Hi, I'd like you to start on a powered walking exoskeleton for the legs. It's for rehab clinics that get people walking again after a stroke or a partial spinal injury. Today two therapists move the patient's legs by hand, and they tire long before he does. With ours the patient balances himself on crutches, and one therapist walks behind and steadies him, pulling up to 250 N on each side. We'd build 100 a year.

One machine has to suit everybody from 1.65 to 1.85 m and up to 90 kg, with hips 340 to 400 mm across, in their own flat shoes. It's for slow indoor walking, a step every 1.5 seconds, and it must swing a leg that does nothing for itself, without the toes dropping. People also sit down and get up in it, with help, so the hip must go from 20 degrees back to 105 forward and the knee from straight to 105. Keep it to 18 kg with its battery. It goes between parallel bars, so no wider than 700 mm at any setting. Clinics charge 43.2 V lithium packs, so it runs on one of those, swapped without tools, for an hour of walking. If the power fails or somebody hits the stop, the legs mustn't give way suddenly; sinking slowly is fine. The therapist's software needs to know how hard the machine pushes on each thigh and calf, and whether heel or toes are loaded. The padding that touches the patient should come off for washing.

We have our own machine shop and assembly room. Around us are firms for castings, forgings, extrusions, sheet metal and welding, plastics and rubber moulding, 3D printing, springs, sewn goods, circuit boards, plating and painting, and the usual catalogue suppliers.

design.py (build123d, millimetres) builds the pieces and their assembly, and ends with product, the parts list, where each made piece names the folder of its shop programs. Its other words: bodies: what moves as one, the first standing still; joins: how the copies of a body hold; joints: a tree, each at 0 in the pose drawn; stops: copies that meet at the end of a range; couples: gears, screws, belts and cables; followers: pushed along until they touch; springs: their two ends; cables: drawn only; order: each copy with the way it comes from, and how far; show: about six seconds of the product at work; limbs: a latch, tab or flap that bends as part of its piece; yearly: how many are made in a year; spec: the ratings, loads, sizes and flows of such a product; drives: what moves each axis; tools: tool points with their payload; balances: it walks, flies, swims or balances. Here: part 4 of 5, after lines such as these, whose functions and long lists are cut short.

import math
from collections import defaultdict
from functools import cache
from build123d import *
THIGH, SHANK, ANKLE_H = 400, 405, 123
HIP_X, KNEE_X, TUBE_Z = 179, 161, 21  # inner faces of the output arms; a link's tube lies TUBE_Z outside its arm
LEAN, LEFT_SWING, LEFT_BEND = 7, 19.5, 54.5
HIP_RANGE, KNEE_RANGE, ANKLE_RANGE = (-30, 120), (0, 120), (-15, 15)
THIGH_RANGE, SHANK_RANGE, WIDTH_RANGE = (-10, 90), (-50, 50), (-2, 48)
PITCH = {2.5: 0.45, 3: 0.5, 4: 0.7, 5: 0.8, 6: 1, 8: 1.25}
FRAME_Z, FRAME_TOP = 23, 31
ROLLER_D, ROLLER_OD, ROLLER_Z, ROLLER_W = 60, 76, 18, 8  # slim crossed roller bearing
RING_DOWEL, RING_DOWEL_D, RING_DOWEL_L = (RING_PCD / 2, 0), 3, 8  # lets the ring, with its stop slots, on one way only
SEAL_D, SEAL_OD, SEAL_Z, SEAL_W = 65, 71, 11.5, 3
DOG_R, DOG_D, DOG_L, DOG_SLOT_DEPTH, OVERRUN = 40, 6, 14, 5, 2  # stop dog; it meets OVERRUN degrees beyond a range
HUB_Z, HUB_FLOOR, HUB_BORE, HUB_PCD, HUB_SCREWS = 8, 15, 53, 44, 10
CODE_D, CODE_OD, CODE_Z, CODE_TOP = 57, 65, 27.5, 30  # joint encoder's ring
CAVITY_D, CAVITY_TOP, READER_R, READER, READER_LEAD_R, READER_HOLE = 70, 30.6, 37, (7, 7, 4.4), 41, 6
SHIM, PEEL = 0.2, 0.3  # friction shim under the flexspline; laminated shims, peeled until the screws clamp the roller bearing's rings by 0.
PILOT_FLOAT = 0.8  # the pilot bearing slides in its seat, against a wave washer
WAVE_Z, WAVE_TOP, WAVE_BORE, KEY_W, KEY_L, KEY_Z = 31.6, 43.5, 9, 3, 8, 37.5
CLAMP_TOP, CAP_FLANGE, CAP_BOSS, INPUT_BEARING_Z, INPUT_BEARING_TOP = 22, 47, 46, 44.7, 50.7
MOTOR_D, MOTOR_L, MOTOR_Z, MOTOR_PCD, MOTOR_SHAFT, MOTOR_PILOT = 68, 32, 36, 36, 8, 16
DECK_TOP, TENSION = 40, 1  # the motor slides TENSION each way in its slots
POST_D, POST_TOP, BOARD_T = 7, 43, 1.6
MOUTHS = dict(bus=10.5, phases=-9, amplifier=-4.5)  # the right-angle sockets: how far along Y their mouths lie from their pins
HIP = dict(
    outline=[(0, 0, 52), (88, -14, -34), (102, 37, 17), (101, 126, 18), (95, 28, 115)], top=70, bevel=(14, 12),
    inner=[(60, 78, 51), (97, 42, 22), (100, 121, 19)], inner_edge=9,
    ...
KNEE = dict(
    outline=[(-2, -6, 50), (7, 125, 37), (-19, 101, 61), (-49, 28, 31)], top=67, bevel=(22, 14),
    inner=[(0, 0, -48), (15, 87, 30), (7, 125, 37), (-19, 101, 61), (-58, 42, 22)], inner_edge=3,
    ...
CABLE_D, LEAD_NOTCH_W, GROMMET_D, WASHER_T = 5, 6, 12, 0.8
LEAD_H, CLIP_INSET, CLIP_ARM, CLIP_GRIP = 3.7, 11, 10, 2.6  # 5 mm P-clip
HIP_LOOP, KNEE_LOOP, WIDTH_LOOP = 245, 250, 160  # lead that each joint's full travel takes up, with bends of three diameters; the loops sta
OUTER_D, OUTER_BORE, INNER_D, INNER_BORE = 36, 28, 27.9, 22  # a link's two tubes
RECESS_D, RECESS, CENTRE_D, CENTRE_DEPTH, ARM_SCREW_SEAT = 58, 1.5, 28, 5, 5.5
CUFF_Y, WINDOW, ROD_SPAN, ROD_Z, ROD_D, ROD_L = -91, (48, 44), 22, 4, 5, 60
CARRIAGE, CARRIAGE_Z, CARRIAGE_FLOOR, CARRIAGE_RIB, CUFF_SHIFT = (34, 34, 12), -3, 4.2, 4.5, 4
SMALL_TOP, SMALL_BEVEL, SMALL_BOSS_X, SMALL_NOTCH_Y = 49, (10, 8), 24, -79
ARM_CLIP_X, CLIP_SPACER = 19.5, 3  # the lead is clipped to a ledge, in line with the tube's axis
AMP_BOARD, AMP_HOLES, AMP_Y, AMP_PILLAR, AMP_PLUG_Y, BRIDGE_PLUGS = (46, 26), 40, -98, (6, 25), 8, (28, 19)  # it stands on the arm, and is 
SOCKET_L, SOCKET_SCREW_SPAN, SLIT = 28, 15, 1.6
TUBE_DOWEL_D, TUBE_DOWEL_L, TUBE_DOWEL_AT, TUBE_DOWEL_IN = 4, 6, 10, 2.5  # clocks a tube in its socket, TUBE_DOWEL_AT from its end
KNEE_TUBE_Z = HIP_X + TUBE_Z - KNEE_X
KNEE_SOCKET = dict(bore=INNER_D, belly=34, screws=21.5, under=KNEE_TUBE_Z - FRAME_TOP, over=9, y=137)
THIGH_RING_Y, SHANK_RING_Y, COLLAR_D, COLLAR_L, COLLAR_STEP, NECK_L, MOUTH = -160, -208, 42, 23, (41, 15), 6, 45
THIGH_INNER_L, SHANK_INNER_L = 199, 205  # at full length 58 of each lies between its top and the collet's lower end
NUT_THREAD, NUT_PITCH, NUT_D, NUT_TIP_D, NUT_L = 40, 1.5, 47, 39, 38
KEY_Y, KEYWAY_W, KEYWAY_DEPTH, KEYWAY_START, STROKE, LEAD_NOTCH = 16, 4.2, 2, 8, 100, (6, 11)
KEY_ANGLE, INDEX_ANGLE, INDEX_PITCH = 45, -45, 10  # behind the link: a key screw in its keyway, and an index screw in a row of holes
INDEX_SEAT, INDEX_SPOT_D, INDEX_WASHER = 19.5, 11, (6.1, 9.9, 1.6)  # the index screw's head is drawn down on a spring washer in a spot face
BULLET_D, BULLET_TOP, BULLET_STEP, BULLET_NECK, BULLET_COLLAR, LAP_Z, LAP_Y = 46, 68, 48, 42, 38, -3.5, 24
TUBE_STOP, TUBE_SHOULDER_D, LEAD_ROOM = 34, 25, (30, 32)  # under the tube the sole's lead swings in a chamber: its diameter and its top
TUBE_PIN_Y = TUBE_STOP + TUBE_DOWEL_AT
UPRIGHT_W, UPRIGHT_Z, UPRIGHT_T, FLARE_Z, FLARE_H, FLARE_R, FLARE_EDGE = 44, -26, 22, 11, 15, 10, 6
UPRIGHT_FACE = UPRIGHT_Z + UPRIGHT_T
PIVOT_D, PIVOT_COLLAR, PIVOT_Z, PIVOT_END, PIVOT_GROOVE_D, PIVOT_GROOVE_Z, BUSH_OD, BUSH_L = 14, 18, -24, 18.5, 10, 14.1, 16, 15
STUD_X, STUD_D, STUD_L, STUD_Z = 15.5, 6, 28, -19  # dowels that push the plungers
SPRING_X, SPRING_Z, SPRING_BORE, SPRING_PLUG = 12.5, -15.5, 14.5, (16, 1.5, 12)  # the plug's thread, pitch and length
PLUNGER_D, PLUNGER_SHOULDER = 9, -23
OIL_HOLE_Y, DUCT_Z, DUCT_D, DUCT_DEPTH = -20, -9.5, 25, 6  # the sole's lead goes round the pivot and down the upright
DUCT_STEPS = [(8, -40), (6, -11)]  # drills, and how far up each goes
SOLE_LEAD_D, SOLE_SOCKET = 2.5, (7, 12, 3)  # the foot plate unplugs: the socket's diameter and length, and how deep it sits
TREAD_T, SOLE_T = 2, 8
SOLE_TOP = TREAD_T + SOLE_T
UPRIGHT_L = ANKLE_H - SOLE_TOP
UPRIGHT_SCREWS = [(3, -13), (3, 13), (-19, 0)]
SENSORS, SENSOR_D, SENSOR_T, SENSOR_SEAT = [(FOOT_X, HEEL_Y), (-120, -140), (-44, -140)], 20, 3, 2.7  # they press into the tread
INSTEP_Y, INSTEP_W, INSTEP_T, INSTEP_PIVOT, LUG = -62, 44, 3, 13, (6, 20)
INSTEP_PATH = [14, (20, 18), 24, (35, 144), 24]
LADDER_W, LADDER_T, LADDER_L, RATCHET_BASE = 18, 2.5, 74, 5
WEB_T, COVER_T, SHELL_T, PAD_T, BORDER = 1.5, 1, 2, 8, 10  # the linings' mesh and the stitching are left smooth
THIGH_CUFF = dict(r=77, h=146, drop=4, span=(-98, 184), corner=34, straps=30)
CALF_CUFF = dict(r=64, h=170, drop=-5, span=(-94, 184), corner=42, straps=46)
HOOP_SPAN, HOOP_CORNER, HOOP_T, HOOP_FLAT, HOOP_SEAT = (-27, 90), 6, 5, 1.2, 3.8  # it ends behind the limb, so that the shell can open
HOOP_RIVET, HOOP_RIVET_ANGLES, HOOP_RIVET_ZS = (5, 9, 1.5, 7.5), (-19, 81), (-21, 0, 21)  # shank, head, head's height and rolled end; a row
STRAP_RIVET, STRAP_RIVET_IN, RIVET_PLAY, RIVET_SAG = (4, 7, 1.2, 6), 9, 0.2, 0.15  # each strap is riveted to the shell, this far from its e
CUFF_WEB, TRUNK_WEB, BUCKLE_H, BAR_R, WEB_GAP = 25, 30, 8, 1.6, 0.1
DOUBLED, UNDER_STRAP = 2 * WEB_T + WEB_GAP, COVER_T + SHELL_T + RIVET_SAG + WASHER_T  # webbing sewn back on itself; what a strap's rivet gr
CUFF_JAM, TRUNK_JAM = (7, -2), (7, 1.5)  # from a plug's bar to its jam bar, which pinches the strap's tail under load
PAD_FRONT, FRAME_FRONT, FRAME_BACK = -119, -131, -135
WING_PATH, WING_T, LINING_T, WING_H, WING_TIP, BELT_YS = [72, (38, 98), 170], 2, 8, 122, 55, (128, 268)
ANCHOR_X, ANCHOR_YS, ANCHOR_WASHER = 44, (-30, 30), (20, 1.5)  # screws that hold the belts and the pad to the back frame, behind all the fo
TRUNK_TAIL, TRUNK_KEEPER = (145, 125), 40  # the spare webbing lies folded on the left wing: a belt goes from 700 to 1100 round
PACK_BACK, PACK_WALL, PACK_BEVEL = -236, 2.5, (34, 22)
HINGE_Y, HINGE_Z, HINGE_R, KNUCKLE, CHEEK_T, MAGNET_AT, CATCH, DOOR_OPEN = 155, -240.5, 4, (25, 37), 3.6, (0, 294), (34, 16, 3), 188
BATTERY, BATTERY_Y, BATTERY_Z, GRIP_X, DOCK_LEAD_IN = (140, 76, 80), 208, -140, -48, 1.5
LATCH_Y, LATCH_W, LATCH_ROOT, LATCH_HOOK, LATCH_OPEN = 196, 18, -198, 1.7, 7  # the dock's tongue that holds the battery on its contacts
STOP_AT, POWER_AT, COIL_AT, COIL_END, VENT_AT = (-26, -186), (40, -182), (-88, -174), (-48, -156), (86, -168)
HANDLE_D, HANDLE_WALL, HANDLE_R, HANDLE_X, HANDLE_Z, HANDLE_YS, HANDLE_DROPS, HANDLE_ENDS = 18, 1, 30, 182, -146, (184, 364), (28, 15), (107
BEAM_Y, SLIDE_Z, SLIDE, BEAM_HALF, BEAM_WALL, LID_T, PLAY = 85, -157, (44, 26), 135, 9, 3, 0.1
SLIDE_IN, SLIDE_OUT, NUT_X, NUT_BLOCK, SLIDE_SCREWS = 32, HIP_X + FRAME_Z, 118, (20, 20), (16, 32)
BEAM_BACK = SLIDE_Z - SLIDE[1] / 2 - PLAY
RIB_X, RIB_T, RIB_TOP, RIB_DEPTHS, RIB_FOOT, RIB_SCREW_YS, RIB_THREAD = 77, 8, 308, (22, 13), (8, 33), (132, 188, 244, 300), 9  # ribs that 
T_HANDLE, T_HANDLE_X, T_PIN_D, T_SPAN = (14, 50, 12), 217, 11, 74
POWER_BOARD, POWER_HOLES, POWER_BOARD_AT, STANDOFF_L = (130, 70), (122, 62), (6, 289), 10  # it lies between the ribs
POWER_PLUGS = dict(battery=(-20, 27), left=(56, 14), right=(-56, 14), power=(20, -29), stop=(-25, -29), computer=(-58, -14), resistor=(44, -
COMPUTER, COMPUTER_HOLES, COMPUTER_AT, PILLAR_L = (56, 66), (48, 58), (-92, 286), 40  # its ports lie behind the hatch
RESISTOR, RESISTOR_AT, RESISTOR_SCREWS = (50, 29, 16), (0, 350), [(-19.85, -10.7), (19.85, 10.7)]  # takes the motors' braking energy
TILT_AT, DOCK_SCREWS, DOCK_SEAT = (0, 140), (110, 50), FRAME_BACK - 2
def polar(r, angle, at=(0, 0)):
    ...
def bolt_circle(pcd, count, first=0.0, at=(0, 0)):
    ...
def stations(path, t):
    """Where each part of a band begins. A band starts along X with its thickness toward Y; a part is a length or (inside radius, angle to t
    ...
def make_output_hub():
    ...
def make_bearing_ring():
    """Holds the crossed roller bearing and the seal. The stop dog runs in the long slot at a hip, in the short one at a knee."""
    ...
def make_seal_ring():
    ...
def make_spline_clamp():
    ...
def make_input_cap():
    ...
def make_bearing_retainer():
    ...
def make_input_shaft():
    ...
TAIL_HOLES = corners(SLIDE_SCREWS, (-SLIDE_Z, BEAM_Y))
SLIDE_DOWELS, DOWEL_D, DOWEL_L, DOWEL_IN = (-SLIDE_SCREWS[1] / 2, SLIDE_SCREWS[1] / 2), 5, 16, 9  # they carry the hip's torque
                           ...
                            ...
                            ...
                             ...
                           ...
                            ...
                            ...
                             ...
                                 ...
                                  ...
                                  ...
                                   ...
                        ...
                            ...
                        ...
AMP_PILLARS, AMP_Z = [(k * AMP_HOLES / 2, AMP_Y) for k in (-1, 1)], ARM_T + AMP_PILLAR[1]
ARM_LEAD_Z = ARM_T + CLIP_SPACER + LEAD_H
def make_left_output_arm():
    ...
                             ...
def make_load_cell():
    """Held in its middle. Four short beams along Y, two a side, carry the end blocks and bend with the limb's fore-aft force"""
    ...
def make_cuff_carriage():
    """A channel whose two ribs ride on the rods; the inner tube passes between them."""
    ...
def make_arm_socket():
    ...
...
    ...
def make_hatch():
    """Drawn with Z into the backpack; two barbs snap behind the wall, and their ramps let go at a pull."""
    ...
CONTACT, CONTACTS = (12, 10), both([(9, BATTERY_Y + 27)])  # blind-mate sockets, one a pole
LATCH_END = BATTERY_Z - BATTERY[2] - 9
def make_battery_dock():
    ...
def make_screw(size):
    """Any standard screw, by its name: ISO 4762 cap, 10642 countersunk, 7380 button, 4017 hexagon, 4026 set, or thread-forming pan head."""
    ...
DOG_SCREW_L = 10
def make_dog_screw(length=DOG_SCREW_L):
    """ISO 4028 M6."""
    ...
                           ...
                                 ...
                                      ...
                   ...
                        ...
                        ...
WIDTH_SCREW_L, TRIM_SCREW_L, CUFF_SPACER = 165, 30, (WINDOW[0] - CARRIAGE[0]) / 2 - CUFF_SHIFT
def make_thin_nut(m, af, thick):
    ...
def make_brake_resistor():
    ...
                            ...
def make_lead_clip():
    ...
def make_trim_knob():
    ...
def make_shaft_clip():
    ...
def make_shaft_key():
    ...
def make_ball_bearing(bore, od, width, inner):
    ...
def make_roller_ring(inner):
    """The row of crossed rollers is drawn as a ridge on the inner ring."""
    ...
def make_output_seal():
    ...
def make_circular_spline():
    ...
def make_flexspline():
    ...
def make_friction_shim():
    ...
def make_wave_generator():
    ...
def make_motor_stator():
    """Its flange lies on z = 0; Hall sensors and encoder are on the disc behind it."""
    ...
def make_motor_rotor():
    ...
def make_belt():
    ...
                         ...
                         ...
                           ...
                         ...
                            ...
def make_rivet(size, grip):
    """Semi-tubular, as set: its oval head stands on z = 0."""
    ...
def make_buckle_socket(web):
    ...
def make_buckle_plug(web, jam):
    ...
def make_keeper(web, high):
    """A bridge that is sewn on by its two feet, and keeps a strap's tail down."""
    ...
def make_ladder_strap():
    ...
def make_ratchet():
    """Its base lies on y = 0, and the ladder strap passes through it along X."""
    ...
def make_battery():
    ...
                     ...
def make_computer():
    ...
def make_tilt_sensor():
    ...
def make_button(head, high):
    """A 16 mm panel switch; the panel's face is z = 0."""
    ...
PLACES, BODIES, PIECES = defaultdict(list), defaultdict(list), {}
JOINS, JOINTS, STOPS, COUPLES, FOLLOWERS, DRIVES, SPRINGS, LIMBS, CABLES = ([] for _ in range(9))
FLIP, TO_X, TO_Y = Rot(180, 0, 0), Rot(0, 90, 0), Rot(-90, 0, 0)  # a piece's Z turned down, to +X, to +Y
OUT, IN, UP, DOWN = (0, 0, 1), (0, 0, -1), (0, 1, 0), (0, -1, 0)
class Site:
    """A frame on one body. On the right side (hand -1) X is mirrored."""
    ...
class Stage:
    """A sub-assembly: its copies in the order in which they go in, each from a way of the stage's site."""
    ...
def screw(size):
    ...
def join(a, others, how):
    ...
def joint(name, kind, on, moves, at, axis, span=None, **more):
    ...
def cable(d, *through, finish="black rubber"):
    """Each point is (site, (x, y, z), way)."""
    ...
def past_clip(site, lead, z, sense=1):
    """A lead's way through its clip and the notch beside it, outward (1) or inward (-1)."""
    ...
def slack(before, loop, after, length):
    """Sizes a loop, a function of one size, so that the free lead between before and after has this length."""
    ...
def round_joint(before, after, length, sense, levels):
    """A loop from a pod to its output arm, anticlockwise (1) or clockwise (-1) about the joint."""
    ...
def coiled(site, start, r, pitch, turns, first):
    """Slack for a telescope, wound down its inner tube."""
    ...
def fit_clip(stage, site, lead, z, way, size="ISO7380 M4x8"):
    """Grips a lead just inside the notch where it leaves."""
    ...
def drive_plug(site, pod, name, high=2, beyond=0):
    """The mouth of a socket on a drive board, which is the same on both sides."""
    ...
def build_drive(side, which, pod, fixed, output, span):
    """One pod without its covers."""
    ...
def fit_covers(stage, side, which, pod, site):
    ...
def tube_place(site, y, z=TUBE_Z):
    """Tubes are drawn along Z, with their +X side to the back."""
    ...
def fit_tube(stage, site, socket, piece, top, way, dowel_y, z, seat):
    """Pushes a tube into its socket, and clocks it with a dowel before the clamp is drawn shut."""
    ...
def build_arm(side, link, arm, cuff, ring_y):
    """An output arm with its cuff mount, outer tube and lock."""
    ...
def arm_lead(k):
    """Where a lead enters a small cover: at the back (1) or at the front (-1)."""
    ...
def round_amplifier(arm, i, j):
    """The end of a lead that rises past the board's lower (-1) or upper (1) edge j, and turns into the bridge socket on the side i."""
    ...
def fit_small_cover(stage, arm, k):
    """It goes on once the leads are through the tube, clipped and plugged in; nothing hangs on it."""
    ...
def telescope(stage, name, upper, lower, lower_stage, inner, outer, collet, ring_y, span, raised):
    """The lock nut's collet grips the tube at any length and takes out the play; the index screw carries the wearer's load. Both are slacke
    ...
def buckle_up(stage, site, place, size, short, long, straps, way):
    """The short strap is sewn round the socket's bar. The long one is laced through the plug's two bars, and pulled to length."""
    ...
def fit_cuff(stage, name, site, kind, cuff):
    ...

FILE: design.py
def build_foot(side, lower, foot, raised):
    """The ankle socket with the inner tube, the upright and the foot. Both sites lie on the ankle's axis, in the tube's middle."""
    name, hand = side.lower(), foot.hand
    sole = Site(foot.body, foot.place * Plane((0, -ANKLE_H, 0), x_dir=(0, 0, hand), z_dir=UP).location, hand)
    upright = Stage(f"{name} upright", foot)
    post = upright.put("Ankle upright")
    join(post, [upright.put("Ankle pin", None, OUT), upright.put("Ankle grommet", foot.at(0, UPRIGHT_W / 2, DUCT_Z) * TO_Y, UP, 20)], "press")
    upright.put("Thrust washer", foot.at(z=UPRIGHT_FACE), OUT)

    socket = Stage(f"{name} ankle", lower)
    bullet = socket.put("Ankle socket")
    studs = socket.each("Ankle stud", [lower.at(*p, STUD_Z) for p in STUDS], IN)
    join(bullet, [socket.put("Ankle bush", lower.at(z=LAP_Z), IN, 30), *studs], "press")
    STOPS.extend({"joint": f"{name} ankle", "at": end, "between": [bullet, post]} for end in ANKLE_RANGE)
    socket.take(upright, IN, 40)
    join(bullet, socket.put("Dog screw", lower.at(0, -PIVOT_GROOVE_D / 2 - 0.2 - DOG_SCREW_L, PIVOT_GROOVE_Z) * Rot(90, 0, 0), DOWN, 30), "glue")  # thread locker
    for x, stud, which in zip(SPRING_XS, studs, ("toe", "heel")):  # each plunger rests on its shoulder while the foot is level, so the two preloads don't cancel
        slide = foot.on(f"{name} {which} plunger")
        plunger = socket.put("Ankle plunger", foot.at(x, 0, SPRING_Z) * TO_Y, DOWN, 125, slide)
        spring = socket.put("Ankle spring", foot.at(x, SPRING_SEAT, SPRING_Z) * TO_Y, DOWN, 100, foot)
        join(post, socket.put("Spring plug", foot.at(x, -UPRIGHT_L, SPRING_Z) * Rot(90, 0, 0), DOWN, 30, foot), "glue")  # thread locker
        joint(slide.body, "slide", foot.body, slide.body, foot.point(x, PLUNGER_SHOULDER, SPRING_Z), foot.way(UP), (-round(STUD_X * math.sin(math.radians(ANKLE_RANGE[1])) + 0.1, 1), 0))
        STOPS.append({"joint": slide.body, "at": 0, "between": [plunger, post]})
        FOLLOWERS.append({"joint": slide.body, "between": [plunger, stud], "toward": 1})
        SPRINGS.append({"copy": spring, "from": [foot.body, foot.point(x, SPRING_SEAT, SPRING_Z)], "to": [slide.body, foot.point(x, SPRING_TOP, SPRING_Z)]})

    shoe = Stage(f"{name} foot plate", sole)
    plate = shoe.put(f"{side} foot plate")
    join(plate, shoe.each("Sole sensor", [sole.at(*p, TREAD_T + SENSOR_SEAT - SENSOR_T) for p in SENSORS], IN), "glue")
    join(plate, shoe.put("Sole socket", sole.at(*TO_HEEL[0], SOLE_TOP - SOLE_SOCKET[2]), OUT), "glue")
    shoe.put(f"{side} heel cup", None, OUT)
    shoe.screws("TAPPING 2.9x13", HEEL_POINTS, TREAD_T + 3, IN)
    shoe.each("Strap lug", [sole.at(x, INSTEP_Y, SOLE_TOP) for x in LUG_XS], OUT)
    shoe.screws("ISO10642 M3x14", LUG_SCREWS, TREAD_T, IN)
    rise = lambda x, inward: sole.place * Plane((hand * x, INSTEP_Y, SOLE_TOP + INSTEP_PIVOT - INSTEP_HOLE), x_dir=OUT, z_dir=(0, hand * inward, 0)).location
    instep, ladder = rise(INSTEP_X, 1), rise(LUG_XS[1] - LUG[0] / 2, -1)
    pawl = instep * stations(INSTEP_PATH, INSTEP_T)[-1] * Pos(-RATCHET_AT, 0) * Rot(0, 180, 0)
    binding = Stage(f"{name} binding", Site(foot.body, pawl))
    join(binding.put("Instep strap", instep), binding.put("Instep tongue", instep * stations(INSTEP_PATH, INSTEP_T)[2] * Pos(0, -WEB_T), in_place="wound"), "sew")
    binding.step([foot.copy("Ratchet", pawl), foot.copy("Ladder strap", ladder)], DOWN, 20)
    binding.washered("ISO7380 M4x8", pawl * Pos(0, INSTEP_T) * TO_Y, UP)
    shoe.take(binding, OUT)
    shoe.washered("ISO7380 M4x8", instep * Pos(INSTEP_HOLE, INSTEP_T) * TO_Y, (1, 0, 0))
    shoe.washered("ISO7380 M4x8", ladder * Pos(INSTEP_HOLE, LADDER_T) * TO_Y, (-1, 0, 0), travel=40)

    socket.take(shoe, DOWN, 140)
    socket.screws("ISO10642 M6x16", UPRIGHT_SCREWS, TREAD_T, IN, sole)
    join(plate, socket.put("Tread", sole.place if hand > 0 else sole.place * Pos(0, 0, TREAD_T) * Rot(0, 180, 0), IN, 30, sole), "glue")
    inner = socket.put("Shank inner tube", tube_place(lower, TUBE_STOP + SHANK_INNER_L, 0), UP)
    join(bullet, inner, "glue")
    socket.put("Dog screw", lower.at(0, TUBE_PIN_Y, INNER_BORE / 2 - 0.1 + DOG_SCREW_L), OUT, 20)
    joint(f"{name} ankle", "hinge", lower.body, foot.body, lower.point(z=LAP_Z + BUSH_L / 2), [-1, 0, 0], ANKLE_RANGE, after=raised)  # in use the shank rocks over the standing foot
    return socket, inner, sole


HIP_H = THIGH + SHANK + ANKLE_H
UPRIGHT_TRUNK = Pos(0, 0, HIP_H) * Rot(LEAN, 0, 0)
TRUNK = Site("trunk", UPRIGHT_TRUNK * Rot(90, 0, 0))


def power_plug(name, aside=0.0):
    """Where a lead ends on the power board, whose parts face the back."""
    x, y = POWER_PLUGS[name]
    return TRUNK, (POWER_BOARD_AT[0] + x + aside, POWER_BOARD_AT[1] - y, FRAME_FRONT - STANDOFF_L - BOARD_T - 2)


def build_leg(side, hand, swing, bend):
    name = side.lower()
    facing = lambda x: Plane((hand * x, 0, 0), x_dir=(0, hand, 0), z_dir=(hand, 0, 0)).location
    at_hip = Pos(0, 0, HIP_H) * Rot(-swing, 0, 0)
    at_knee = at_hip * Pos(0, 0, -THIGH)
    below_knee = at_knee * Rot(bend, 0, 0)
    pelvis = Site(f"{name} pelvis", UPRIGHT_TRUNK * facing(HIP_X), hand)
    thigh = Site(f"{name} thigh", at_hip * facing(HIP_X), hand)
    knee = Site(f"{name} lower thigh", at_knee * facing(KNEE_X), hand)
    shank = Site(f"{name} shank", below_knee * facing(KNEE_X), hand)
    ankle = Site(f"{name} lower shank", below_knee * Pos(0, 0, -SHANK) * facing(KNEE_X + TUBE_Z), hand)
    calf = shank.on(f"{name} calf cuff")
    raised = {f"{name} knee": 90 - bend}  # a knee bent square takes its foot off the floor

    # knee pod with the shank and the foot
    lower_leg = build_drive(side, "knee", KNEE, knee, shank, [a - bend for a in KNEE_RANGE])
    socket = lower_leg.put("Knee socket", knee.at(0, KNEE_SOCKET["y"], KNEE_TUBE_Z), OUT)
    tube_end = KNEE_SOCKET["y"] - SOCKET_L / 2
    thigh_inner = fit_tube(lower_leg, knee, socket, "Inner tube", tube_end + THIGH_INNER_L, UP, tube_end + TUBE_DOWEL_AT, KNEE_TUBE_Z, KNEE_SOCKET)
    arm, outer, collet = build_arm(side, "Shank", shank, calf, SHANK_RING_Y)
    lower_leg.take(arm, IN, 80)
    lower_leg.screws("ISO4762 M4x8", bolt_circle(HUB_PCD, HUB_SCREWS), ARM_SCREW_SEAT, IN, shank)
    fit_covers(lower_leg, side, "knee", KNEE, knee)
    foot, shank_inner, sole = build_foot(side, ankle, ankle.on(f"{name} foot"), raised)
    telescope(lower_leg, f"{name} shank", shank, ankle, foot, shank_inner, outer, collet, SHANK_RING_Y, SHANK_RANGE, raised)
    fit_small_cover(lower_leg, shank, -1)
    fit_cuff(lower_leg, f"{name} calf", calf, "Calf", CALF_CUFF)

    # hip pod with the thigh
    leg = build_drive(side, "hip", HIP, pelvis, thigh, [a - swing - LEAN for a in HIP_RANGE])
    arm, outer, collet = build_arm(side, "Thigh", thigh, thigh, THIGH_RING_Y)
    leg.take(arm, IN, 80)
    leg.screws("ISO4762 M4x8", bolt_circle(HUB_PCD, HUB_SCREWS), ARM_SCREW_SEAT, IN, thigh)
    telescope(leg, f"{name} thigh", thigh, knee, lower_leg, thigh_inner, outer, collet, THIGH_RING_Y, THIGH_RANGE, raised)
    fit_covers(leg, side, "hip", HIP, pelvis)
    fit_small_cover(leg, thigh, 1)
    fit_cuff(leg, f"{name} thigh", thigh, "Thigh", THIGH_CUFF)

    # harness: one lead from the backpack to the knee's board, with spliced branches to the hip's board and the thigh's amplifier; it is coiled in the telescope
    level, (hx, hy), socket_z = FRAME_TOP + LEAD_H, HIP["board"], 4
    trunk, node = Site("trunk", TRUNK.place, hand), (0, AMP_Y + AMP_PLUG_Y - MOUTHS["amplifier"], AMP_Z + BOARD_T + 1.3)
    leaves_pack, enters_hip = past_clip(trunk, PACK_LEAD, FRAME_BACK - LEAD_H), past_clip(pelvis, HIP["leads"][0], level, -1)
    arch = lambda rise: [(trunk, (178, 130 + rise * 0.6, -128), (0.6, 0.8, 0.3)), (pelvis, (116, 130 + rise, 36), (-0.8, 0, 0.6))]
    into = lambda arm, k: past_clip(arm, arm_lead(k), ARM_LEAD_Z, -1)
    cable(CABLE_D, (*power_plug(name), IN), (trunk, (78, 262, -184) if hand > 0 else (56, 262, -184), (1, -0.5, 0)), (trunk, (100, 215, -172), DOWN), (trunk, (100, 142, -172), DOWN), (trunk, (110, 122, -159), (0.7, -0.1, 0.8)),
          *slack(leaves_pack, arch, enters_hip, WIDTH_LOOP), (pelvis, (hx + 4, hy + 20, level), DOWN), (pelvis, (hx + 2, hy - 12, level), (-0.25, -1, 0)),
          *round_joint(past_clip(pelvis, HIP["leads"][1], level), into(thigh, 1), HIP_LOOP, -1, (22, 14)), (thigh, (9, SMALL_NOTCH_Y - 0.3, TUBE_Z), (-1, -0.1, 0)),
          (thigh, (-6, SMALL_NOTCH_Y - 16, TUBE_Z), DOWN), *coiled(knee, (0, THIGH - 112, KNEE_TUBE_Z), 8, 35, 4, -90), (knee, (2, 124, KNEE_TUBE_Z + 3), (0.4, -1, 0.25)),
          (knee, drive_plug(knee, KNEE, "bus", socket_z), (0.15, -1, 0)))
    cable(4, (pelvis, (hx + 4, hy + 54, level), DOWN), (pelvis, drive_plug(pelvis, HIP, "bus", socket_z + 0.5), (0, -1, 0.1)))
    cable(2.5, (thigh, (ARM_CLIP_X + 6.3, SMALL_NOTCH_Y, ARM_LEAD_Z), OUT), (thigh, (23, SMALL_NOTCH_Y + 1, 32), (-0.5, 0.3, 1)), (thigh, (9, SMALL_NOTCH_Y + 5, AMP_Z + 1.5), (-1, 0, 0.25)), (thigh, node, DOWN))
    cable(CABLE_D, (knee, drive_plug(knee, KNEE, "amplifier", 2.5), (-0.6, -1, 0)), (knee, (10, 41, 46.5), (-1, 0.1, 0)), (knee, (-6, 43, 44), (-1, 0.1, -0.1)), (knee, (-44, 31, 39), (-0.9, -0.45, -0.2)),
          *round_joint(past_clip(knee, KNEE["leads"][0], level), into(shank, -1), KNEE_LOOP, 1, (36, 26)))
    cable(2.5, into(shank, -1)[-1], (shank, (-5, SMALL_NOTCH_Y + 3, 26), (0.6, 0.5, 1)), (shank, (-1, SMALL_NOTCH_Y + 4.5, AMP_Z - 3), (0.1, -0.2, 1)), (shank, node, DOWN))  # its cores, past the end of the sheath

    # the sole's lead runs from its plug on the foot plate, round the pivot and up the tube; at the top it parts into three small plugs
    foot, side_r, duct = ankle.on(sole.body), (DUCT_D + PIVOT_COLLAR) / 4, COLLAR_Z + DUCT_DEPTH / 2
    fork = (shank, (0, CUFF_Y - 18, TUBE_Z))
    for i, j in ((-1, 1), (1, 1)):
        cable(1.2, (*fork, UP), *round_amplifier(shank, i, j))
    cable(1.2, (*fork, UP), (shank, (8, CUFF_Y - 11, TUBE_Z + 1), (1, 0, 0.2)), *round_amplifier(shank, 1, -1))
    cable(SOLE_LEAD_D, (*fork, DOWN), (shank, (0, -125, TUBE_Z), DOWN), *coiled(ankle, (0, 208, 0), 7, 32, 3, 0), (ankle, (0, 50, -3), DOWN),
          (ankle, (0, TUBE_STOP, -7), (0, -1, -0.35)), (foot, (0, UPRIGHT_W / 2 + 1, DUCT_Z), DOWN), (foot, (0, 18, DUCT_Z), DOWN), (foot, (0.5, 13, DUCT_Z + 0.7), (0.45, -1, 0.2)), (foot, (*polar(side_r, 64), duct - 1), (0.9, -0.45, 0.1)), (foot, (side_r, 0, duct), DOWN),
          (foot, (*polar(side_r, -64), duct - 1), (-0.9, -0.45, -0.1)), (foot, (-0.6, -15, DUCT_Z + 0.7), DOWN), (foot, (0, -40, DUCT_Z), DOWN), (foot, (0, SOLE_SOCKET[1] - SOLE_SOCKET[2] - UPRIGHT_L, DUCT_Z), DOWN))
    for k, line in enumerate(SOLE_WIRES):
        (dx, dz), groove = polar(0.7, 90 + 120 * k), []
        for a, b in zip(line, line[1:]):
            way = (Vector(b) - Vector(a)).normalized()
            groove += [(sole, (p.X, p.Y, TREAD_T + SENSOR_SEAT / 2 + dz), tuple(way)) for p in (Vector(a) + way * 4, Vector(b) - way * (SENSOR_D / 2 if b in SENSORS else 4))]
        cable(1.2, (sole, (TO_HEEL[0][0] + dz, dx, SOLE_TOP - SOLE_SOCKET[2]), IN), *groove)
    return leg, pelvis

def build_robot():
    main = Stage("robot", TRUNK)
    frame = main.put("Back frame")
    join(frame, main.each("Standoff", [TRUNK.at(*p, FRAME_FRONT) * FLIP for p in STANDOFFS], OUT), "press")  # self-clinching
    beam = Stage("pelvis beam", TRUNK)
    beam.put("Pelvis beam")
    nuts = beam.each("Width nut", [TRUNK.at(k * NUT_X, BEAM_Y, SLIDE_Z) for k in (-1, 1)], IN)
    beam.screws("ISO10642 M3x16", both(NUT_HOLES), FRAME_BACK)
    main.take(beam, IN)
    main.screws("ISO10642 M5x16", BEAM_HOLES, FRAME_FRONT)
    main.each("Back rib", [TRUNK.at(k * RIB_X, BEAM_TOP, FRAME_BACK) * TO_X for k in (-1, 1)], IN)
    main.screws("ISO10642 M4x12", RIB_HOLES, FRAME_FRONT)
    main.each(screw("ISO4762 M5x16"), [TRUNK.at(k * RIB_X, BEAM_TOP + RIB_FOOT[0], RIB_FOOT_Z) * TO_Y for k in (-1, 1)], UP)

    for k, (side, hand, swing, bend) in enumerate((("Right", -1, 0, 0), ("Left", 1, LEFT_SWING, LEFT_BEND))):
        name = side.lower()
        leg, pelvis = build_leg(side, hand, swing, bend)
        rail = TRUNK.place * Pos(0, BEAM_Y, SLIDE_Z) * Rot(0, 0, 90 - 90 * hand)
        crank, outward = pelvis.on(f"{name} width screw"), (hand, 0, 0)
        slide = main.put("Pelvis slide", rail, IN, 50, TRUNK.on(pelvis.body))
        join(slide, main.each("Slide dowel", [rail * Pos(SLIDE_OUT - DOWEL_IN, y) * TO_X for y in SLIDE_DOWELS], outward, 30, TRUNK.on(pelvis.body)), "press")
        spindle = Stage(f"{name} width screw", crank)
        rod = spindle.put("Width screw", rail * Pos(T_HANDLE_X + T_HANDLE[2] - 2, 0) * TO_X)
        join(rod, spindle.put("Width screw collar", rail * Pos(SLIDE_OUT - COLLAR_NUT_T - PLAY / 2, 0) * TO_X, OUT), "glue")  # screwed on with thread locker
        main.take(spindle, outward, 180)
        main.take(leg, outward, 200)
        main.screws("ISO4762 M5x20", TAIL_HOLES, FRAME_TOP, OUT, pelvis)
        handle = pelvis.at(-SLIDE_Z, BEAM_Y, T_HANDLE_X - HIP_X, 0)
        join(rod, main.put("Width handle", handle, OUT, 40, crank), "glue")
        main.put(screw("ISO4026 M3x3"), handle * Pos(T_HANDLE[0] / 2, 0, T_HANDLE[2] / 2) * TO_X, (1, 0, 0), 12, crank)
        joint(f"{name} width", "slide", "trunk", pelvis.body, TRUNK.point(hand * NUT_X, BEAM_Y, SLIDE_Z), [hand, 0, 0], WIDTH_RANGE)
        joint(crank.body, "hinge", pelvis.body, crank.body, TRUNK.point(hand * SLIDE_OUT, BEAM_Y, SLIDE_Z), [hand, 0, 0], [a * 360 / PITCH[8] for a in WIDTH_RANGE])
        COUPLES.append({"follows": f"{name} width", "drive": crank.body, "ratio": PITCH[8] / 360, "between": [nuts[k], rod]})
        STOPS.extend({"joint": f"{name} width", "at": end, "between": [slide, nuts[k]]} for end in WIDTH_RANGE)
    main.put("Beam lid", None, IN)
    main.screws("ISO7380 M4x10", LID_HOLES, BEAM_BACK - LID_T, IN)

    board_z = FRAME_FRONT - STANDOFF_L
    main.put("Power board", TRUNK.at(*POWER_BOARD_AT, board_z) * FLIP, IN)
    main.screws("ISO4762 M3x8", STANDOFFS, board_z - BOARD_T, IN)
    computer = Stage("computer", TRUNK)
    computer.put("Computer", TRUNK.at(*COMPUTER_AT, FRAME_BACK - PILLAR_L) * FLIP)
    computer.each("Pillar", [TRUNK.at(*p, FRAME_BACK - PILLAR_L) for p in PILLARS], OUT)
    computer.screws("ISO4762 M3x8", PILLARS, FRAME_BACK - PILLAR_L - BOARD_T, IN)
    main.take(computer, IN)
    main.screws("ISO10642 M3x8", PILLARS, FRAME_FRONT)
    main.put("Brake resistor", TRUNK.at(*RESISTOR_AT, FRAME_BACK) * FLIP, IN)
    main.screws("ISO7380 M3x6", RESISTOR_HOLES, FRAME_BACK - 2, IN)
    main.put("Tilt sensor", TRUNK.at(*TILT_AT, FRAME_BACK) * FLIP, IN)
    main.screws("ISO7380 M3x6", TILT_HOLES, FRAME_BACK - 2, IN)
    dock = main.put("Battery dock", None, IN, 100)
    main.screws("ISO7380 M3x6", DOCK_HOLES, DOCK_SEAT, IN)
    join(dock, main.each("Battery contact", [TRUNK.at(*p) for p in CONTACTS], IN, 100), "glue")
    for hand in (-1, 1):
        turned_over = TRUNK.place * (Pos(0, 0, HANDLE_Z) * Rot(0, 180, 0) * Pos(0, 0, -HANDLE_Z) if hand < 0 else Location())
        grip = Stage(f"{'left' if hand > 0 else 'right'} handle", Site("trunk", turned_over))
        tube = grip.put("Handle")
        join(tube, grip.put("Handle gusset", turned_over * handle_end(1), DOWN, 20), "weld")
        for end in (0, 1):
            join(tube, grip.put("Handle block", turned_over * handle_end(end) * (FLIP if hand < 0 else Location()), (*polar(1, 180 + HANDLE_DROPS[end]), 0), 50), "glue")
        main.take(grip, IN)
    main.screws("ISO10642 M5x30", both(HANDLE_HOLES), FRAME_FRONT)
    for hand in (-1, 1):
        fit_clip(main, Site("trunk", TRUNK.place, hand), PACK_LEAD, FRAME_BACK, IN)

    shell = Stage("backpack shell", TRUNK)
    housing = shell.put("Pack shell")
    for place in LUG_PLACES:
        lug = shell.put("Shell lug", TRUNK.place * place, OUT)
        join(lug, housing, "glue")
        join(lug, shell.put("Insert", TRUNK.place * place, OUT), "press")  # knurled, and set with heat
    catch = shell.put("Magnet", TRUNK.at(*MAGNET_AT, MAGNET_Z), IN)
    join(housing, catch, "glue")
    join(housing, shell.put("Controller plug", None, OUT, 20, Site("trunk", TRUNK.place * on_top(COIL_END))), "press")
    for piece, at in (("Stop button", STOP_AT), ("Power button", POWER_AT)):
        wall = Site("trunk", TRUNK.place * on_top(at))
        shell.put(piece, None, OUT, site=wall)
        shell.put("Button nut", wall.at(z=-PACK_WALL - 3), IN, site=wall)
    join(housing, shell.put("Hatch", None, IN, 15, Site("trunk", TRUNK.place * HATCH_PLACE * Rot(180, 0, 0))), "snap")
    main.take(shell, IN, 130)
    main.screws("ISO10642 M3x8", PACK_BOSSES, FRAME_FRONT)

    cell = TRUNK.on("battery")
    pack = Stage("battery pack", cell)
    battery = pack.put("Battery", TRUNK.at(0, BATTERY_Y, BATTERY_Z))
    join(battery, pack.put("Pull tab", TRUNK.at(GRIP_X, BATTERY_Y, BATTERY_Z), IN), "glue")
    main.take(pack, IN, 110, aside={"battery latch": [LATCH_HOOK + 0.5, 0, 0]})
    flap = Stage("battery door", TRUNK.on("door"))
    door = flap.put("Battery door")
    striker = flap.put("Magnet", TRUNK.at(*MAGNET_AT, MAGNET_Z - 3), OUT)
    join(door, striker, "glue")
    main.take(flap, IN)
    for hand in (1, -1):
        join(housing, main.put("Hinge pin", TRUNK.at(hand * (sum(KNUCKLE) / 2 - 10), HINGE_Y, HINGE_Z) * Rot(0, 90 * hand, 0), (hand, 0, 0), 30), "glue")
    joint("door", "hinge", "trunk", "door", TRUNK.point(0, HINGE_Y, HINGE_Z), [-1, 0, 0], (0, DOOR_OPEN), holds_by=[catch, striker])
    joint("battery", "slide", "trunk", "battery", TRUNK.point(0, BATTERY_Y, BATTERY_Z), TRUNK.way(IN), (0, 100), comes_out=True, after={"door": DOOR_OPEN, "battery latch": LATCH_OPEN})
    LIMBS.append({"name": "battery latch", "of": dock, "box": [[BATTERY[0] / 2 - 3, LATCH_Y - LATCH_W / 2 - 0.5, LATCH_END - 1], [BATTERY[0] / 2 + 4, LATCH_Y + LATCH_W / 2 + 0.5, LATCH_ROOT]],
                  "at": TRUNK.point(BATTERY[0] / 2 + 1.5, LATCH_Y, LATCH_ROOT), "axis": TRUNK.way(DOWN), "range": [0, LATCH_OPEN]})

    # The belts are cloth: past 85 degrees of hip flexion the lower one gives way to the thigh's cuff. They are drawn stiff, and all buckles shut
    vest = Stage("back pad and belts", TRUNK)
    cushion = vest.put("Back pad")
    cover = vest.put("Pad cover", None, OUT)
    join(cushion, cover, "glue")
    join(cover, vest.put("Pad binding", None, OUT), "sew")
    backs = []
    for y in BELT_YS:
        level, wings, panels = TRUNK.at(0, y), [], []
        anchors = vest.each("Belt anchor", [level * Pos(-WING_PATH[0], dy, PAD_FRONT) * TO_Y for dy in ANCHOR_YS], OUT)
        for hand in (-1, 1):
            wings.append(vest.put("Belt wing", level * wing_start(hand), OUT, 200))
            face = level * wing_start(hand) * stations(WING_PATH, WING_T)[2] * Rot(90, 0, 0)
            panels.append(vest.put("Belt panel", face, (hand, 0, 0), 20))
            join(wings[-1], [cover, *anchors, panels[-1], vest.put("Belt binding", face, (hand, 0, 0), 20)], "sew")
            join(wings[-1], vest.put("Belt lining", level * wing_start(hand) * Pos(WING_PATH[0], WING_T), (-hand, 0, 1), 40), "glue")
        join(*wings, "sew")
        backs += wings
        start, path = trunk_strap(1)
        buckle_up(vest, TRUNK, level * TRUNK_BUCKLE_PLACE, "Trunk", (level * trunk_strap(-1)[0], panels[0]), (level * start, panels[1]), ("Trunk buckle strap", "Trunk strap"), OUT)
        join(panels[1], vest.put("Trunk keeper", level * start * Pos(path[0] - TRUNK_TAIL[0] + TRUNK_KEEPER, WEB_T) * Rot(90, 0, 0), (1, 0, 0), 20), "sew")
    main.take(vest, OUT, 320)
    main.each("Belt washer", [TRUNK.at(*p, FRAME_FRONT + WEB_T) for p in ANCHORS], OUT)
    main.screws("ISO7380 M5x8", ANCHORS, FRAME_FRONT + WEB_T + ANCHOR_WASHER[1])
    mesh = main.put("Back cushion", TRUNK.at(z=PAD_FRONT + WING_T), path=[TRUNK.way((0, 0, 24)), TRUNK.way((0, -270, 0))])
    join(mesh, backs, "glue")  # hook-and-loop tape, so that it can be washed

    px, py = POWER_BOARD_AT
    above = FRAME_BACK - 14
    for (x, y), colour in zip(CONTACTS, ("red", "black")):
        pin, rise = power_plug("battery", x / 3.6), (x, y + 16)  # the lead rises between the dock and the board's edge
        across = pin[1][0] - x
        cable(3.5, *((TRUNK, (x, y + dy, FRAME_BACK - 3), UP) for dy in (CONTACT[1] / 2, CONTACT[1])), (TRUNK, (*rise, above + 4), IN), (TRUNK, (*rise, above - 9), IN),
              (TRUNK, (x + across / 2, y + 21.5, above - 15), (across, pin[1][1] - rise[1], 0)), (TRUNK, (*pin[1][:2], above - 9), OUT), (*pin, OUT), finish=f"{colour} plastic")
    for plug, (x, z) in (("stop", STOP_AT), ("power", POWER_AT)):  # long enough to be plugged in with the shell held off the frame
        cable(3, (TRUNK, (x, PACK_TOP - 34, z), DOWN), (TRUNK, (x - 6, py + 5, z - 10), DOWN), (TRUNK, (x + 14, py - 24, z - 14), (1, 0, 0)), (TRUNK, (x + 32, py + 2, z - 12), UP),
              (TRUNK, (power_plug(plug)[1][0] + 8, py + 28, z + 6), (-0.6, 0.2, 1)), (*power_plug(plug), OUT))
    for k in (-1, 1):
        cable(2, (TRUNK, (RESISTOR_AT[0] + k * (RESISTOR[0] / 2 + 9), RESISTOR_AT[1], FRAME_BACK - RESISTOR[2] / 2), IN), (TRUNK, (px + 20 + 14 * k, 337, above - 16), (1, -0.6, 0)), (*power_plug("resistor", 1.5 * k), OUT))
    cx, cy, deck = *COMPUTER_AT, FRAME_BACK - PILLAR_L - BOARD_T - 2
    cable(3, (*power_plug("computer"), IN), (TRUNK, (px - 56, py + 13, deck - 6), (-1, 0, -0.5)), (TRUNK, (cx + 25, py + 12, deck), (-0.5, 0, 1)))
    cable(2, (TRUNK, (-10, TILT_AT[1] + 9, FRAME_BACK - 5), UP), (TRUNK, (-66, 160, -160), (-1, 0.1, -0.3)), (TRUNK, (-88, 180, -166), UP), (TRUNK, (-88, 238, deck - 4), UP), (TRUNK, (cx + 6, cy - 28, deck), (0, 1, 0.6)))
    coil = [(TRUNK, (COIL_AT[0] + x, PACK_TOP + 8 + k * 1.5, COIL_AT[1] + z), (-z, 1, x)) for k in range(17) for x, z in [polar(6, 90 * k)]]
    cable(2, (TRUNK, (cx + 6, cy + 28, deck), (0, 1, -0.5)), (TRUNK, (COIL_AT[0], PACK_TOP - 6, COIL_AT[1]), UP), (TRUNK, (COIL_AT[0], PACK_TOP + 1, COIL_AT[1]), UP), *coil,
          (TRUNK, (-66, PACK_TOP + 30, -165), (1, 0, 0.4)), (TRUNK, (COIL_END[0], PACK_TOP + 12, COIL_END[1]), DOWN), finish="white plastic")
    return main.steps


ORDER = build_robot()


def copies(name, piece):
    return [place * piece for place in PLACES[name]]


if __name__ == "__main__":
    assembly = Compound(children=[
        *copies("Back frame", make_back_frame()),  # Back frame
        *copies("Pelvis beam", make_pelvis_beam()),  # Pelvis beam
        *copies("Back rib", make_back_rib()),  # Back rib
        *copies("Width nut", make_width_nut()),  # Width nut
        *copies("Output hub", make_output_hub()),  # Output hub
        *copies("Spline clamp", make_spline_clamp()),  # Spline clamp
        *copies("Seal ring", make_seal_ring()),  # Seal ring
        *copies("Bearing ring", make_bearing_ring()),  # Bearing ring
        *copies("Input shaft", make_input_shaft()),  # Input shaft
        *copies("Right knee frame", make_right_knee_frame()),  # Right knee frame
        *copies("Input cap", make_input_cap()),  # Input cap
        *copies("Bearing retainer", make_bearing_retainer()),  # Bearing retainer
        *copies("Drive board", make_drive_board()),  # Drive board
        *copies("Knee socket", make_knee_socket()),  # Knee socket
        *copies("Inner tube", make_inner_tube()),  # Inner tube
        *copies("Shank inner tube", make_shank_inner_tube()),  # Shank inner tube
        *copies("Index screw", make_index_screw()),  # Index screw
        *copies("Right knee cover", make_right_knee_cover()),  # Right knee cover
        *copies("Right knee motor cover", make_right_knee_motor_cover()),  # Right knee motor cover
        *copies("Right output arm", make_right_output_arm()),  # Right output arm
        *copies("Left output arm", make_left_output_arm()),  # Left output arm
        *copies("Cuff carriage", make_cuff_carriage()),  # Cuff carriage
        *copies("Load cell", make_load_cell()),  # Load cell
        *copies("Arm socket", make_arm_socket()),  # Arm socket
        *copies("Shank tube", make_shank_tube()),  # Shank tube
        *copies("Collet", make_collet()),  # Collet
        *copies("Lock nut", make_lock_nut()),  # Lock nut
        *copies("Small cover", make_small_cover()),  # Small cover
        *copies("Amplifier board", make_amplifier_board()),  # Amplifier board
        *copies("Ankle upright", make_ankle_upright()),  # Ankle upright
        *copies("Ankle pin", make_ankle_pin()),  # Ankle pin
        *copies("Ankle socket", make_ankle_socket()),  # Ankle socket
        *copies("Ankle plunger", make_ankle_plunger()),  # Ankle plunger
        *copies("Ankle spring", make_ankle_spring()),  # Ankle spring
        *copies("Right foot plate", make_right_foot_plate()),  # Right foot plate
        *copies("Right heel cup", make_right_heel_cup()),  # Right heel cup
        *copies("Strap lug", make_strap_lug()),  # Strap lug
        *copies("Instep strap", make_instep_strap()),  # Instep strap
        *copies("Instep tongue", make_instep_tongue()),  # Instep tongue
        *copies("Tread", make_tread()),  # Tread
        *copies("Calf cuff shell", make_calf_cuff_shell()),  # Calf cuff shell
        *copies("Calf cuff cover", make_calf_cuff_cover()),  # Calf cuff cover
        *copies("Calf cuff binding", make_calf_cuff_binding()),  # Calf cuff binding
        *copies("Calf cuff hoop", make_calf_cuff_hoop()),  # Calf cuff hoop
        *copies("Calf cuff pad", make_calf_cuff_pad()),  # Calf cuff pad
        *copies("Calf buckle strap", make_calf_buckle_strap()),  # Calf buckle strap
        *copies("Calf strap", make_calf_strap()),  # Calf strap
        *copies("Right hip frame", make_right_hip_frame()),  # Right hip frame
        *copies("Right hip cover", make_right_hip_cover()),  # Right hip cover
        *copies("Right hip motor cover", make_right_hip_motor_cover()),  # Right hip motor cover
        *copies("Thigh tube", make_thigh_tube()),  # Thigh tube
        *copies("Thigh cuff shell", make_thigh_cuff_shell()),  # Thigh cuff shell
        *copies("Thigh cuff cover", make_thigh_cuff_cover()),  # Thigh cuff cover
        *copies("Thigh cuff binding", make_thigh_cuff_binding()),  # Thigh cuff binding
        *copies("Thigh cuff hoop", make_thigh_cuff_hoop()),  # Thigh cuff hoop
        *copies("Thigh cuff pad", make_thigh_cuff_pad()),  # Thigh cuff pad
        *copies("Thigh buckle strap", make_thigh_buckle_strap()),  # Thigh buckle strap
        *copies("Thigh strap", make_thigh_strap()),  # Thigh strap
        *copies("Pelvis slide", make_pelvis_slide()),  # Pelvis slide
        *copies("Width handle", make_width_handle()),  # Width handle
        *copies("Left knee frame", make_left_knee_frame()),  # Left knee frame
        *copies("Left knee cover", make_left_knee_cover()),  # Left knee cover
        *copies("Left knee motor cover", make_left_knee_motor_cover()),  # Left knee motor cover
        *copies("Left foot plate", make_left_foot_plate()),  # Left foot plate
        *copies("Left heel cup", make_left_heel_cup()),  # Left heel cup
        *copies("Left hip frame", make_left_hip_frame()),  # Left hip frame
        *copies("Left hip cover", make_left_hip_cover()),  # Left hip cover
        *copies("Left hip motor cover", make_left_hip_motor_cover()),  # Left hip motor cover
        *copies("Beam lid", make_beam_lid()),  # Beam lid
        *copies("Power board", make_power_board()),  # Power board
        *copies("Battery dock", make_battery_dock()),  # Battery dock
        *copies("Handle", make_handle()),  # Handle
        *copies("Handle gusset", make_handle_gusset()),  # Handle gusset
        *copies("Handle block", make_handle_block()),  # Handle block
        *copies("Pack shell", make_pack_shell()),  # Pack shell
        *copies("Shell lug", make_shell_lug()),  # Shell lug
        *copies("Hatch", make_hatch()),  # Hatch
        *copies("Battery door", make_battery_door()),  # Battery door
        *copies("Back pad", make_back_pad()),  # Back pad
        *copies("Pad cover", make_pad_cover()),  # Pad cover
        *copies("Pad binding", make_pad_binding()),  # Pad binding
        *copies("Belt wing", make_belt_wing()),  # Belt wing
        *copies("Belt panel", make_belt_panel()),  # Belt panel
        *copies("Belt binding", make_belt_binding()),  # Belt binding
        *copies("Belt lining", make_belt_lining()),  # Belt lining
        *copies("Belt anchor", make_belt_anchor()),  # Belt anchor
        *copies("Back cushion", make_back_cushion()),  # Back cushion
        *copies("Trunk buckle strap", make_trunk_buckle_strap()),  # Trunk buckle strap
        *copies("Trunk strap", make_trunk_strap()),  # Trunk strap
        *copies("Standoff", make_ring(3, STANDOFF_HOLE, 0, STANDOFF_L)),  # Standoff
        *copies("Pillar", make_thin_nut(3, 5.5, PILLAR_L)),  # Pillar
        *copies("Brake resistor", make_brake_resistor()),  # Brake resistor
        *copies("Controller plug", make_controller_plug()),  # Controller plug
        *copies("Encoder ring", make_ring(CODE_D, CODE_OD, CODE_Z, CODE_TOP)),  # Encoder ring
        *copies("Friction shim", make_friction_shim()),  # Friction shim
        *copies("Flexspline", make_flexspline()),  # Flexspline
        *copies("Pilot bearing outer ring", make_ball_bearing(5, 11, 5, inner=False)),  # Pilot bearing outer ring
        *copies("Pilot bearing inner ring", make_ball_bearing(5, 11, 5, inner=True)),  # Pilot bearing inner ring
        *copies("Roller bearing outer ring", make_roller_ring(inner=False)),  # Roller bearing outer ring
        *copies("Roller bearing inner ring", make_roller_ring(inner=True)),  # Roller bearing inner ring
        *copies("Output seal", make_output_seal()),  # Output seal
        *copies("Outer shim", make_ring(SEAL_OD + 0.5, ROLLER_OD - 0.1, ROLLER_Z - PEEL, ROLLER_Z)),  # Outer shim
        *copies("Inner shim", make_ring(ROLLER_D + 0.1, SEAL_D, ROLLER_Z - PEEL, ROLLER_Z)),  # Inner shim
        *copies("Wave washer", make_ring(9, 10.9, 0, PILOT_FLOAT)),  # Wave washer
        *copies("Ring dowel", make_dowel(RING_DOWEL_D, RING_DOWEL_L)),  # Ring dowel
        *copies("Tube dowel", make_dowel(TUBE_DOWEL_D, TUBE_DOWEL_L)),  # Tube dowel
        *copies("Shaft key", make_shaft_key()),  # Shaft key
        *copies("Shaft shim", make_ring(WAVE_BORE, 15, WAVE_TOP, INPUT_BEARING_Z)),  # Shaft shim
        *copies("Wave generator", make_wave_generator()),  # Wave generator
        *copies("Shaft clip", make_shaft_clip()),  # Shaft clip
        *copies("Motor stator", make_motor_stator()),  # Motor stator
        *copies("Motor rotor", make_motor_rotor()),  # Motor rotor
        *copies("Encoder reader", make_encoder_reader()),  # Encoder reader
        *copies("Lead bush", make_grommet(8, GROMMET_D, DECK_TOP - MOTOR_Z)),  # Lead bush
        *copies("Reader bush", make_grommet(2.5, READER_HOLE, 4)),  # Reader bush
        *copies("Circular spline", make_circular_spline()),  # Circular spline
        *copies("Input bearing outer ring", make_ball_bearing(12, 24, 6, inner=False)),  # Input bearing outer ring
        *copies("Input bearing inner ring", make_ball_bearing(12, 24, 6, inner=True)),  # Input bearing inner ring
        *copies("Washer", make_ring(4.3, 9, 0, WASHER_T)),  # Washer
        *copies("Input pulley", make_input_pulley()),  # Input pulley
        *copies("Motor pulley", make_motor_pulley()),  # Motor pulley
        *copies("Timing belt", make_belt()),  # Timing belt
        *copies("Lead clip", make_lead_clip()),  # Lead clip
        *copies("Stop dog", make_dowel(DOG_D, DOG_L)),  # Stop dog
        *copies("Guide rod", make_dowel(ROD_D, ROD_L)),  # Guide rod
        *copies("Knob collar", make_thin_nut(4, 7, 2)),  # Knob collar
        *copies("Trim knob", make_trim_knob()),  # Trim knob
        *copies("Strain gauge", make_strain_gauge()),  # Strain gauge
        *copies("Board pillar", make_ring(3, AMP_PILLAR[0], 0, AMP_PILLAR[1])),  # Board pillar
        *copies("Thrust washer", make_ring(PIVOT_D + 0.2, PIVOT_COLLAR + 2, 0, LAP_Z - UPRIGHT_FACE)),  # Thrust washer
        *copies("Ankle bush", make_ring(PIVOT_D + 0.03, BUSH_OD, 0, BUSH_L)),  # Ankle bush
        *copies("Ankle stud", make_dowel(STUD_D, STUD_L)),  # Ankle stud
        *copies("Spring plug", make_screw(f"ISO4026 M{SPRING_PLUG[0]}x{SPRING_PLUG[2]}")),  # Spring plug
        *copies("Ankle grommet", make_grommet(SOLE_LEAD_D, DUCT_STEPS[-1][0], 4)),  # Ankle grommet
        *copies("Sole socket", make_dowel(*SOLE_SOCKET[:2])),  # Sole socket
        *copies("Sole sensor", make_sole_sensor()),  # Sole sensor
        *copies("Ratchet", make_ratchet()),  # Ratchet
        *copies("Ladder strap", make_ladder_strap()),  # Ladder strap
        *copies("Dog screw", make_dog_screw()),  # Dog screw
        *copies("Spring washer", make_ring(*INDEX_WASHER[:2], 0, INDEX_WASHER[2])),  # Spring washer
        *copies("Hoop rivet", make_rivet(HOOP_RIVET, RIVET_SAG + SHELL_T + HOOP_T)),  # Hoop rivet
        *copies("Strap rivet", make_rivet(STRAP_RIVET, WEB_T + UNDER_STRAP)),  # Strap rivet
        *copies("Buckle rivet", make_rivet(STRAP_RIVET, DOUBLED + UNDER_STRAP)),  # Buckle rivet
        *copies("Cuff buckle socket", make_buckle_socket(CUFF_WEB)),  # Cuff buckle socket
        *copies("Cuff buckle plug", make_buckle_plug(CUFF_WEB, CUFF_JAM)),  # Cuff buckle plug
        *copies("Cuff keeper", make_keeper(CUFF_WEB, 2 * WEB_T + WEB_GAP)),  # Cuff keeper
        *copies("Cuff spacer", make_ring(4.2, 7, 0, CUFF_SPACER)),  # Cuff spacer
        *copies("Cap screw M4x20", make_screw("ISO4762 M4x20")),  # Cap screw M4x20
        *copies("Slide dowel", make_dowel(DOWEL_D, DOWEL_L)),  # Slide dowel
        *copies("Width screw", make_width_screw()),  # Width screw
        *copies("Width screw collar", make_thin_nut(8, 13, COLLAR_NUT_T)),  # Width screw collar
        *copies("Computer", make_computer()),  # Computer
        *copies("Tilt sensor", make_tilt_sensor()),  # Tilt sensor
        *copies("Battery contact", make_battery_contact()),  # Battery contact
        *copies("Insert", make_ring(3, 4, -4, 0)),  # Insert
        *copies("Magnet", make_magnet()),  # Magnet
        *copies("Stop button", make_button(30, 18)),  # Stop button
        *copies("Button nut", make_thin_nut(16, 19, 3)),  # Button nut
        *copies("Power button", make_button(14, 3)),  # Power button
        *copies("Battery", make_battery()),  # Battery
        *copies("Pull tab", make_pull_tab()),  # Pull tab
        *copies("Hinge pin", make_dowel(3, 20)),  # Hinge pin
        *copies("Trunk buckle socket", make_buckle_socket(TRUNK_WEB)),  # Trunk buckle socket
        *copies("Trunk buckle plug", make_buckle_plug(TRUNK_WEB, TRUNK_JAM)),  # Trunk buckle plug
        *copies("Trunk keeper", make_keeper(TRUNK_WEB, 3 * WEB_T + WEB_GAP + 2 * TRUNK_FOLD)),  # Trunk keeper
        *copies("Belt washer", make_ring(5.3, ANCHOR_WASHER[0], 0, ANCHOR_WASHER[1])),  # Belt washer
        *copies("Countersunk screw M3x16", make_screw("ISO10642 M3x16")),  # Countersunk screw M3x16
        *copies("Countersunk screw M5x16", make_screw("ISO10642 M5x16")),  # Countersunk screw M5x16
        *copies("Cap screw M3x12", make_screw("ISO4762 M3x12")),  # Cap screw M3x12
        *copies("Cap screw M5x16", make_screw("ISO4762 M5x16")),  # Cap screw M5x16
        *copies("Cap screw M3x16", make_screw("ISO4762 M3x16")),  # Cap screw M3x16
        *copies("Hexagon bolt M4x10", make_screw("ISO4017 M4x10")),  # Hexagon bolt M4x10
        *copies("Set screw M4x10", make_screw("ISO4026 M4x10")),  # Set screw M4x10
        *copies("Set screw M4x6", make_screw("ISO4026 M4x6")),  # Set screw M4x6
        *copies("Button screw M4x8", make_screw("ISO7380 M4x8")),  # Button screw M4x8
        *copies("Cap screw M3x8", make_screw("ISO4762 M3x8")),  # Cap screw M3x8
        *copies("Cap screw M4x25", make_screw("ISO4762 M4x25")),  # Cap screw M4x25
        *copies("Tapping screw 2.9x25", make_screw("TAPPING 2.9x25")),  # Tapping screw 2.9x25
        *copies("Cap screw M3x10", make_screw("ISO4762 M3x10")),  # Cap screw M3x10
        *copies("Countersunk screw M4x12", make_screw("ISO10642 M4x12")),  # Countersunk screw M4x12
        *copies("Cap screw M4x8", make_screw("ISO4762 M4x8")),  # Cap screw M4x8
        *copies("Tapping screw 2.9x13", make_screw("TAPPING 2.9x13")),  # Tapping screw 2.9x13
        *copies("Countersunk screw M3x14", make_screw("ISO10642 M3x14")),  # Countersunk screw M3x14
        *copies("Countersunk screw M6x16", make_screw("ISO10642 M6x16")),  # Countersunk screw M6x16
        *copies("Button screw M4x10", make_screw("ISO7380 M4x10")),  # Button screw M4x10
        *copies("Cap screw M5x20", make_screw("ISO4762 M5x20")),  # Cap screw M5x20
        *copies("Set screw M3x3", make_screw("ISO4026 M3x3")),  # Set screw M3x3
        *copies("Button screw M3x6", make_screw("ISO7380 M3x6")),  # Button screw M3x6
        *copies("Countersunk screw M3x8", make_screw("ISO10642 M3x8")),  # Countersunk screw M3x8

        *copies("Countersunk screw M3x6", make_screw("ISO10642 M3x6")),  # Countersunk screw M3x6
        *copies("Countersunk screw M3x10", make_screw("ISO10642 M3x10")),  # Countersunk screw M3x10
        *copies("Countersunk screw M5x30", make_screw("ISO10642 M5x30")),  # Countersunk screw M5x30
        *copies("Tapping screw 2.9x38", make_screw("TAPPING 2.9x38")),  # Tapping screw 2.9x38
        *copies("Button screw M5x8", make_screw("ISO7380 M5x8")),  # Button screw M5x8
    ])

DARK, GREY, WHITE, CLOTH, MESH = "#3a3c3f anodised aluminium", "#5c5e61 anodised aluminium", "#f1f1ef paint", "#2e3032 plastic", "#161718 plastic"
HARD, SOFT_ALLOY = "aluminium 7075-T6", "aluminium 6061-T6"
REDUCER = "strain wave gear of size 20 with its hub inward, ratio 100, rated 40 N m"
RATCHET = "shoe ratchet with its 18 mm ladder strap"
MOTOR = "flat brushless motor 68 mm, 48 V, 100 W, 0.32 N m, with Hall sensors and encoder"
ROLLER = "crossed roller bearing 60 x 76 x 8, slim, 8.7 kN"


def made(material, finish, *names, **more):
    PIECES.update({n: {"folder": n.lower().replace(" ", "_"), "material": material, "finish": finish, **more} for n in names})


def bought(name, what, material=None, finish=None, grams=None, **more):
    PIECES[name] = {"bought": what, **({"material": material, "grams": grams} if material else {}), **({"finish": finish} if finish else {}), **more}


def thread(d, start, end, male=False, pitch=None):
    return {"male": male, "d": d, "pitch": pitch or PITCH[d], "from": list(start), "to": list(end)}


SIDES = ("Left", "Right")
made(HARD, DARK, *(f"{s} {p}" for s in SIDES for p in ("hip frame", "knee frame", "output arm")), "Arm socket", "Knee socket", "Bearing ring", "Output hub", "Input cap", "Bearing retainer", "Pelvis slide")
made(HARD, DARK, "Thigh cuff hoop", "Calf cuff hoop", "Back rib")
made(HARD, GREY, "Ankle socket", "Inner tube", "Shank inner tube", "Left foot plate", "Right foot plate")
made(HARD, GREY, "Ankle upright", threads=[thread(SPRING_PLUG[0], (x, -UPRIGHT_L, SPRING_Z), (x, SPRING_SEAT + 3, SPRING_Z), False, SPRING_PLUG[1]) for x in SPRING_XS])
made(SOFT_ALLOY, GREY, "Thigh tube", "Shank tube", threads=[thread(NUT_THREAD, (0, 0, -MOUTH), (0, 0, NUT_TOP), True, NUT_PITCH),
                                                            thread(6, *((*polar(r, INDEX_ANGLE), -KEY_Y) for r in (INDEX_SEAT, OUTER_BORE / 2)))])
made(SOFT_ALLOY, GREY, "Lock nut", threads=[thread(NUT_THREAD, (0, 0, NUT_TOP), (0, 0, NUT_RELIEF[0]), False, NUT_PITCH)])
made(SOFT_ALLOY, DARK, "Pelvis beam", "Strap lug", "Width handle", "Back frame", "Beam lid")
made(SOFT_ALLOY, "aluminium", "Handle block")
made("stainless steel 304", "#d2d3d4 paint", "Handle", "Handle gusset")
made("alloy steel 42CrMo4", "blackened steel", "Input shaft", "Spline clamp", "Ankle pin", "Ankle plunger")
made("alloy steel 42CrMo4", "blackened steel", "Index screw", threads=[thread(6, (0, 0, -INDEX_NECK[1]), (0, 0, INDEX_THREAD_END), True)])
made("spring steel", "blackened steel", "Ankle spring")
made("stainless steel 303", "stainless steel", "Seal ring")
made(HARD, "aluminium", "Collet", "Load cell")
made("phosphor bronze", "bronze", "Width nut", threads=[thread(8, (-NUT_BLOCK[0] / 2, 0, 0), (NUT_BLOCK[0] / 2, 0, 0))])
made(HARD, DARK, "Cuff carriage", threads=[thread(4, (k * CARRIAGE[0] / 2, 0, ROD_Z), (k * (CARRIAGE[0] / 2 - CARRIAGE_RIB), 0, ROD_Z)) for k in (-1, 1)])
made("PC-ABS", "#f1f1ef plastic", *(f"{s} {p}" for s in SIDES for p in ("hip cover", "knee cover")), "Small cover", "Pack shell")
made("PA12", WHITE, "Battery door", "Hatch")
made("PA12", "#bcbdbc paint", *(f"{s} hip motor cover" for s in SIDES))
made("PA12", "#424446 paint", *(f"{s} {p}" for s in SIDES for p in ("knee motor cover", "heel cup")))
made("PA12", "#dededc plastic", "Battery dock", "Shell lug")
made("ABS", CLOTH, "Thigh cuff shell", "Calf cuff shell")
made("foam", MESH, "Thigh cuff pad", "Calf cuff pad", "Belt lining", "Back pad", "Back cushion")
made("fabric", CLOTH, "Pad cover", "Belt wing", "Belt panel", "Thigh cuff cover", "Calf cuff cover")
made("fabric", "#44474a plastic", "Instep tongue")
made("fabric", "#232426 plastic", "Pad binding", "Belt binding", "Belt anchor", "Thigh cuff binding", "Calf cuff binding", *(f"{a} {b}" for a in ("Thigh", "Calf", "Trunk") for b in ("strap", "buckle strap")))
made("rubber", "black rubber", "Tread")
made("PP", "#232426 plastic", "Instep strap")
made("FR4", "green", "Drive board", "Amplifier board", "Power board")

bought("Circular spline", REDUCER, "cast iron", "grey steel", 130)
bought("Flexspline", REDUCER, "alloy steel", "bright steel", 56)
bought("Wave generator", REDUCER, "bearing steel", "bright steel", 84)
bought("Roller bearing outer ring", ROLLER, "bearing steel", "ground steel", 44)
bought("Roller bearing inner ring", ROLLER, "bearing steel", "ground steel", 38)
bought("Motor stator", MOTOR, "steel", "copper", 260, threads=[thread(4, (*p, 0), (*p, -8)) for p in bolt_circle(MOTOR_PCD, 3, 60)])
bought("Motor rotor", MOTOR, "steel", "bright steel", 210)
for ring in ("outer", "inner"):
    bought(f"Input bearing {ring} ring", "BEARING 6901")
    bought(f"Pilot bearing {ring} ring", "BEARING 685")
bought("Timing belt", "timing belt round-tooth 3 mm, 9 wide, endless, 315 long, 105 teeth", "rubber", "black rubber", 6, flexible=True)
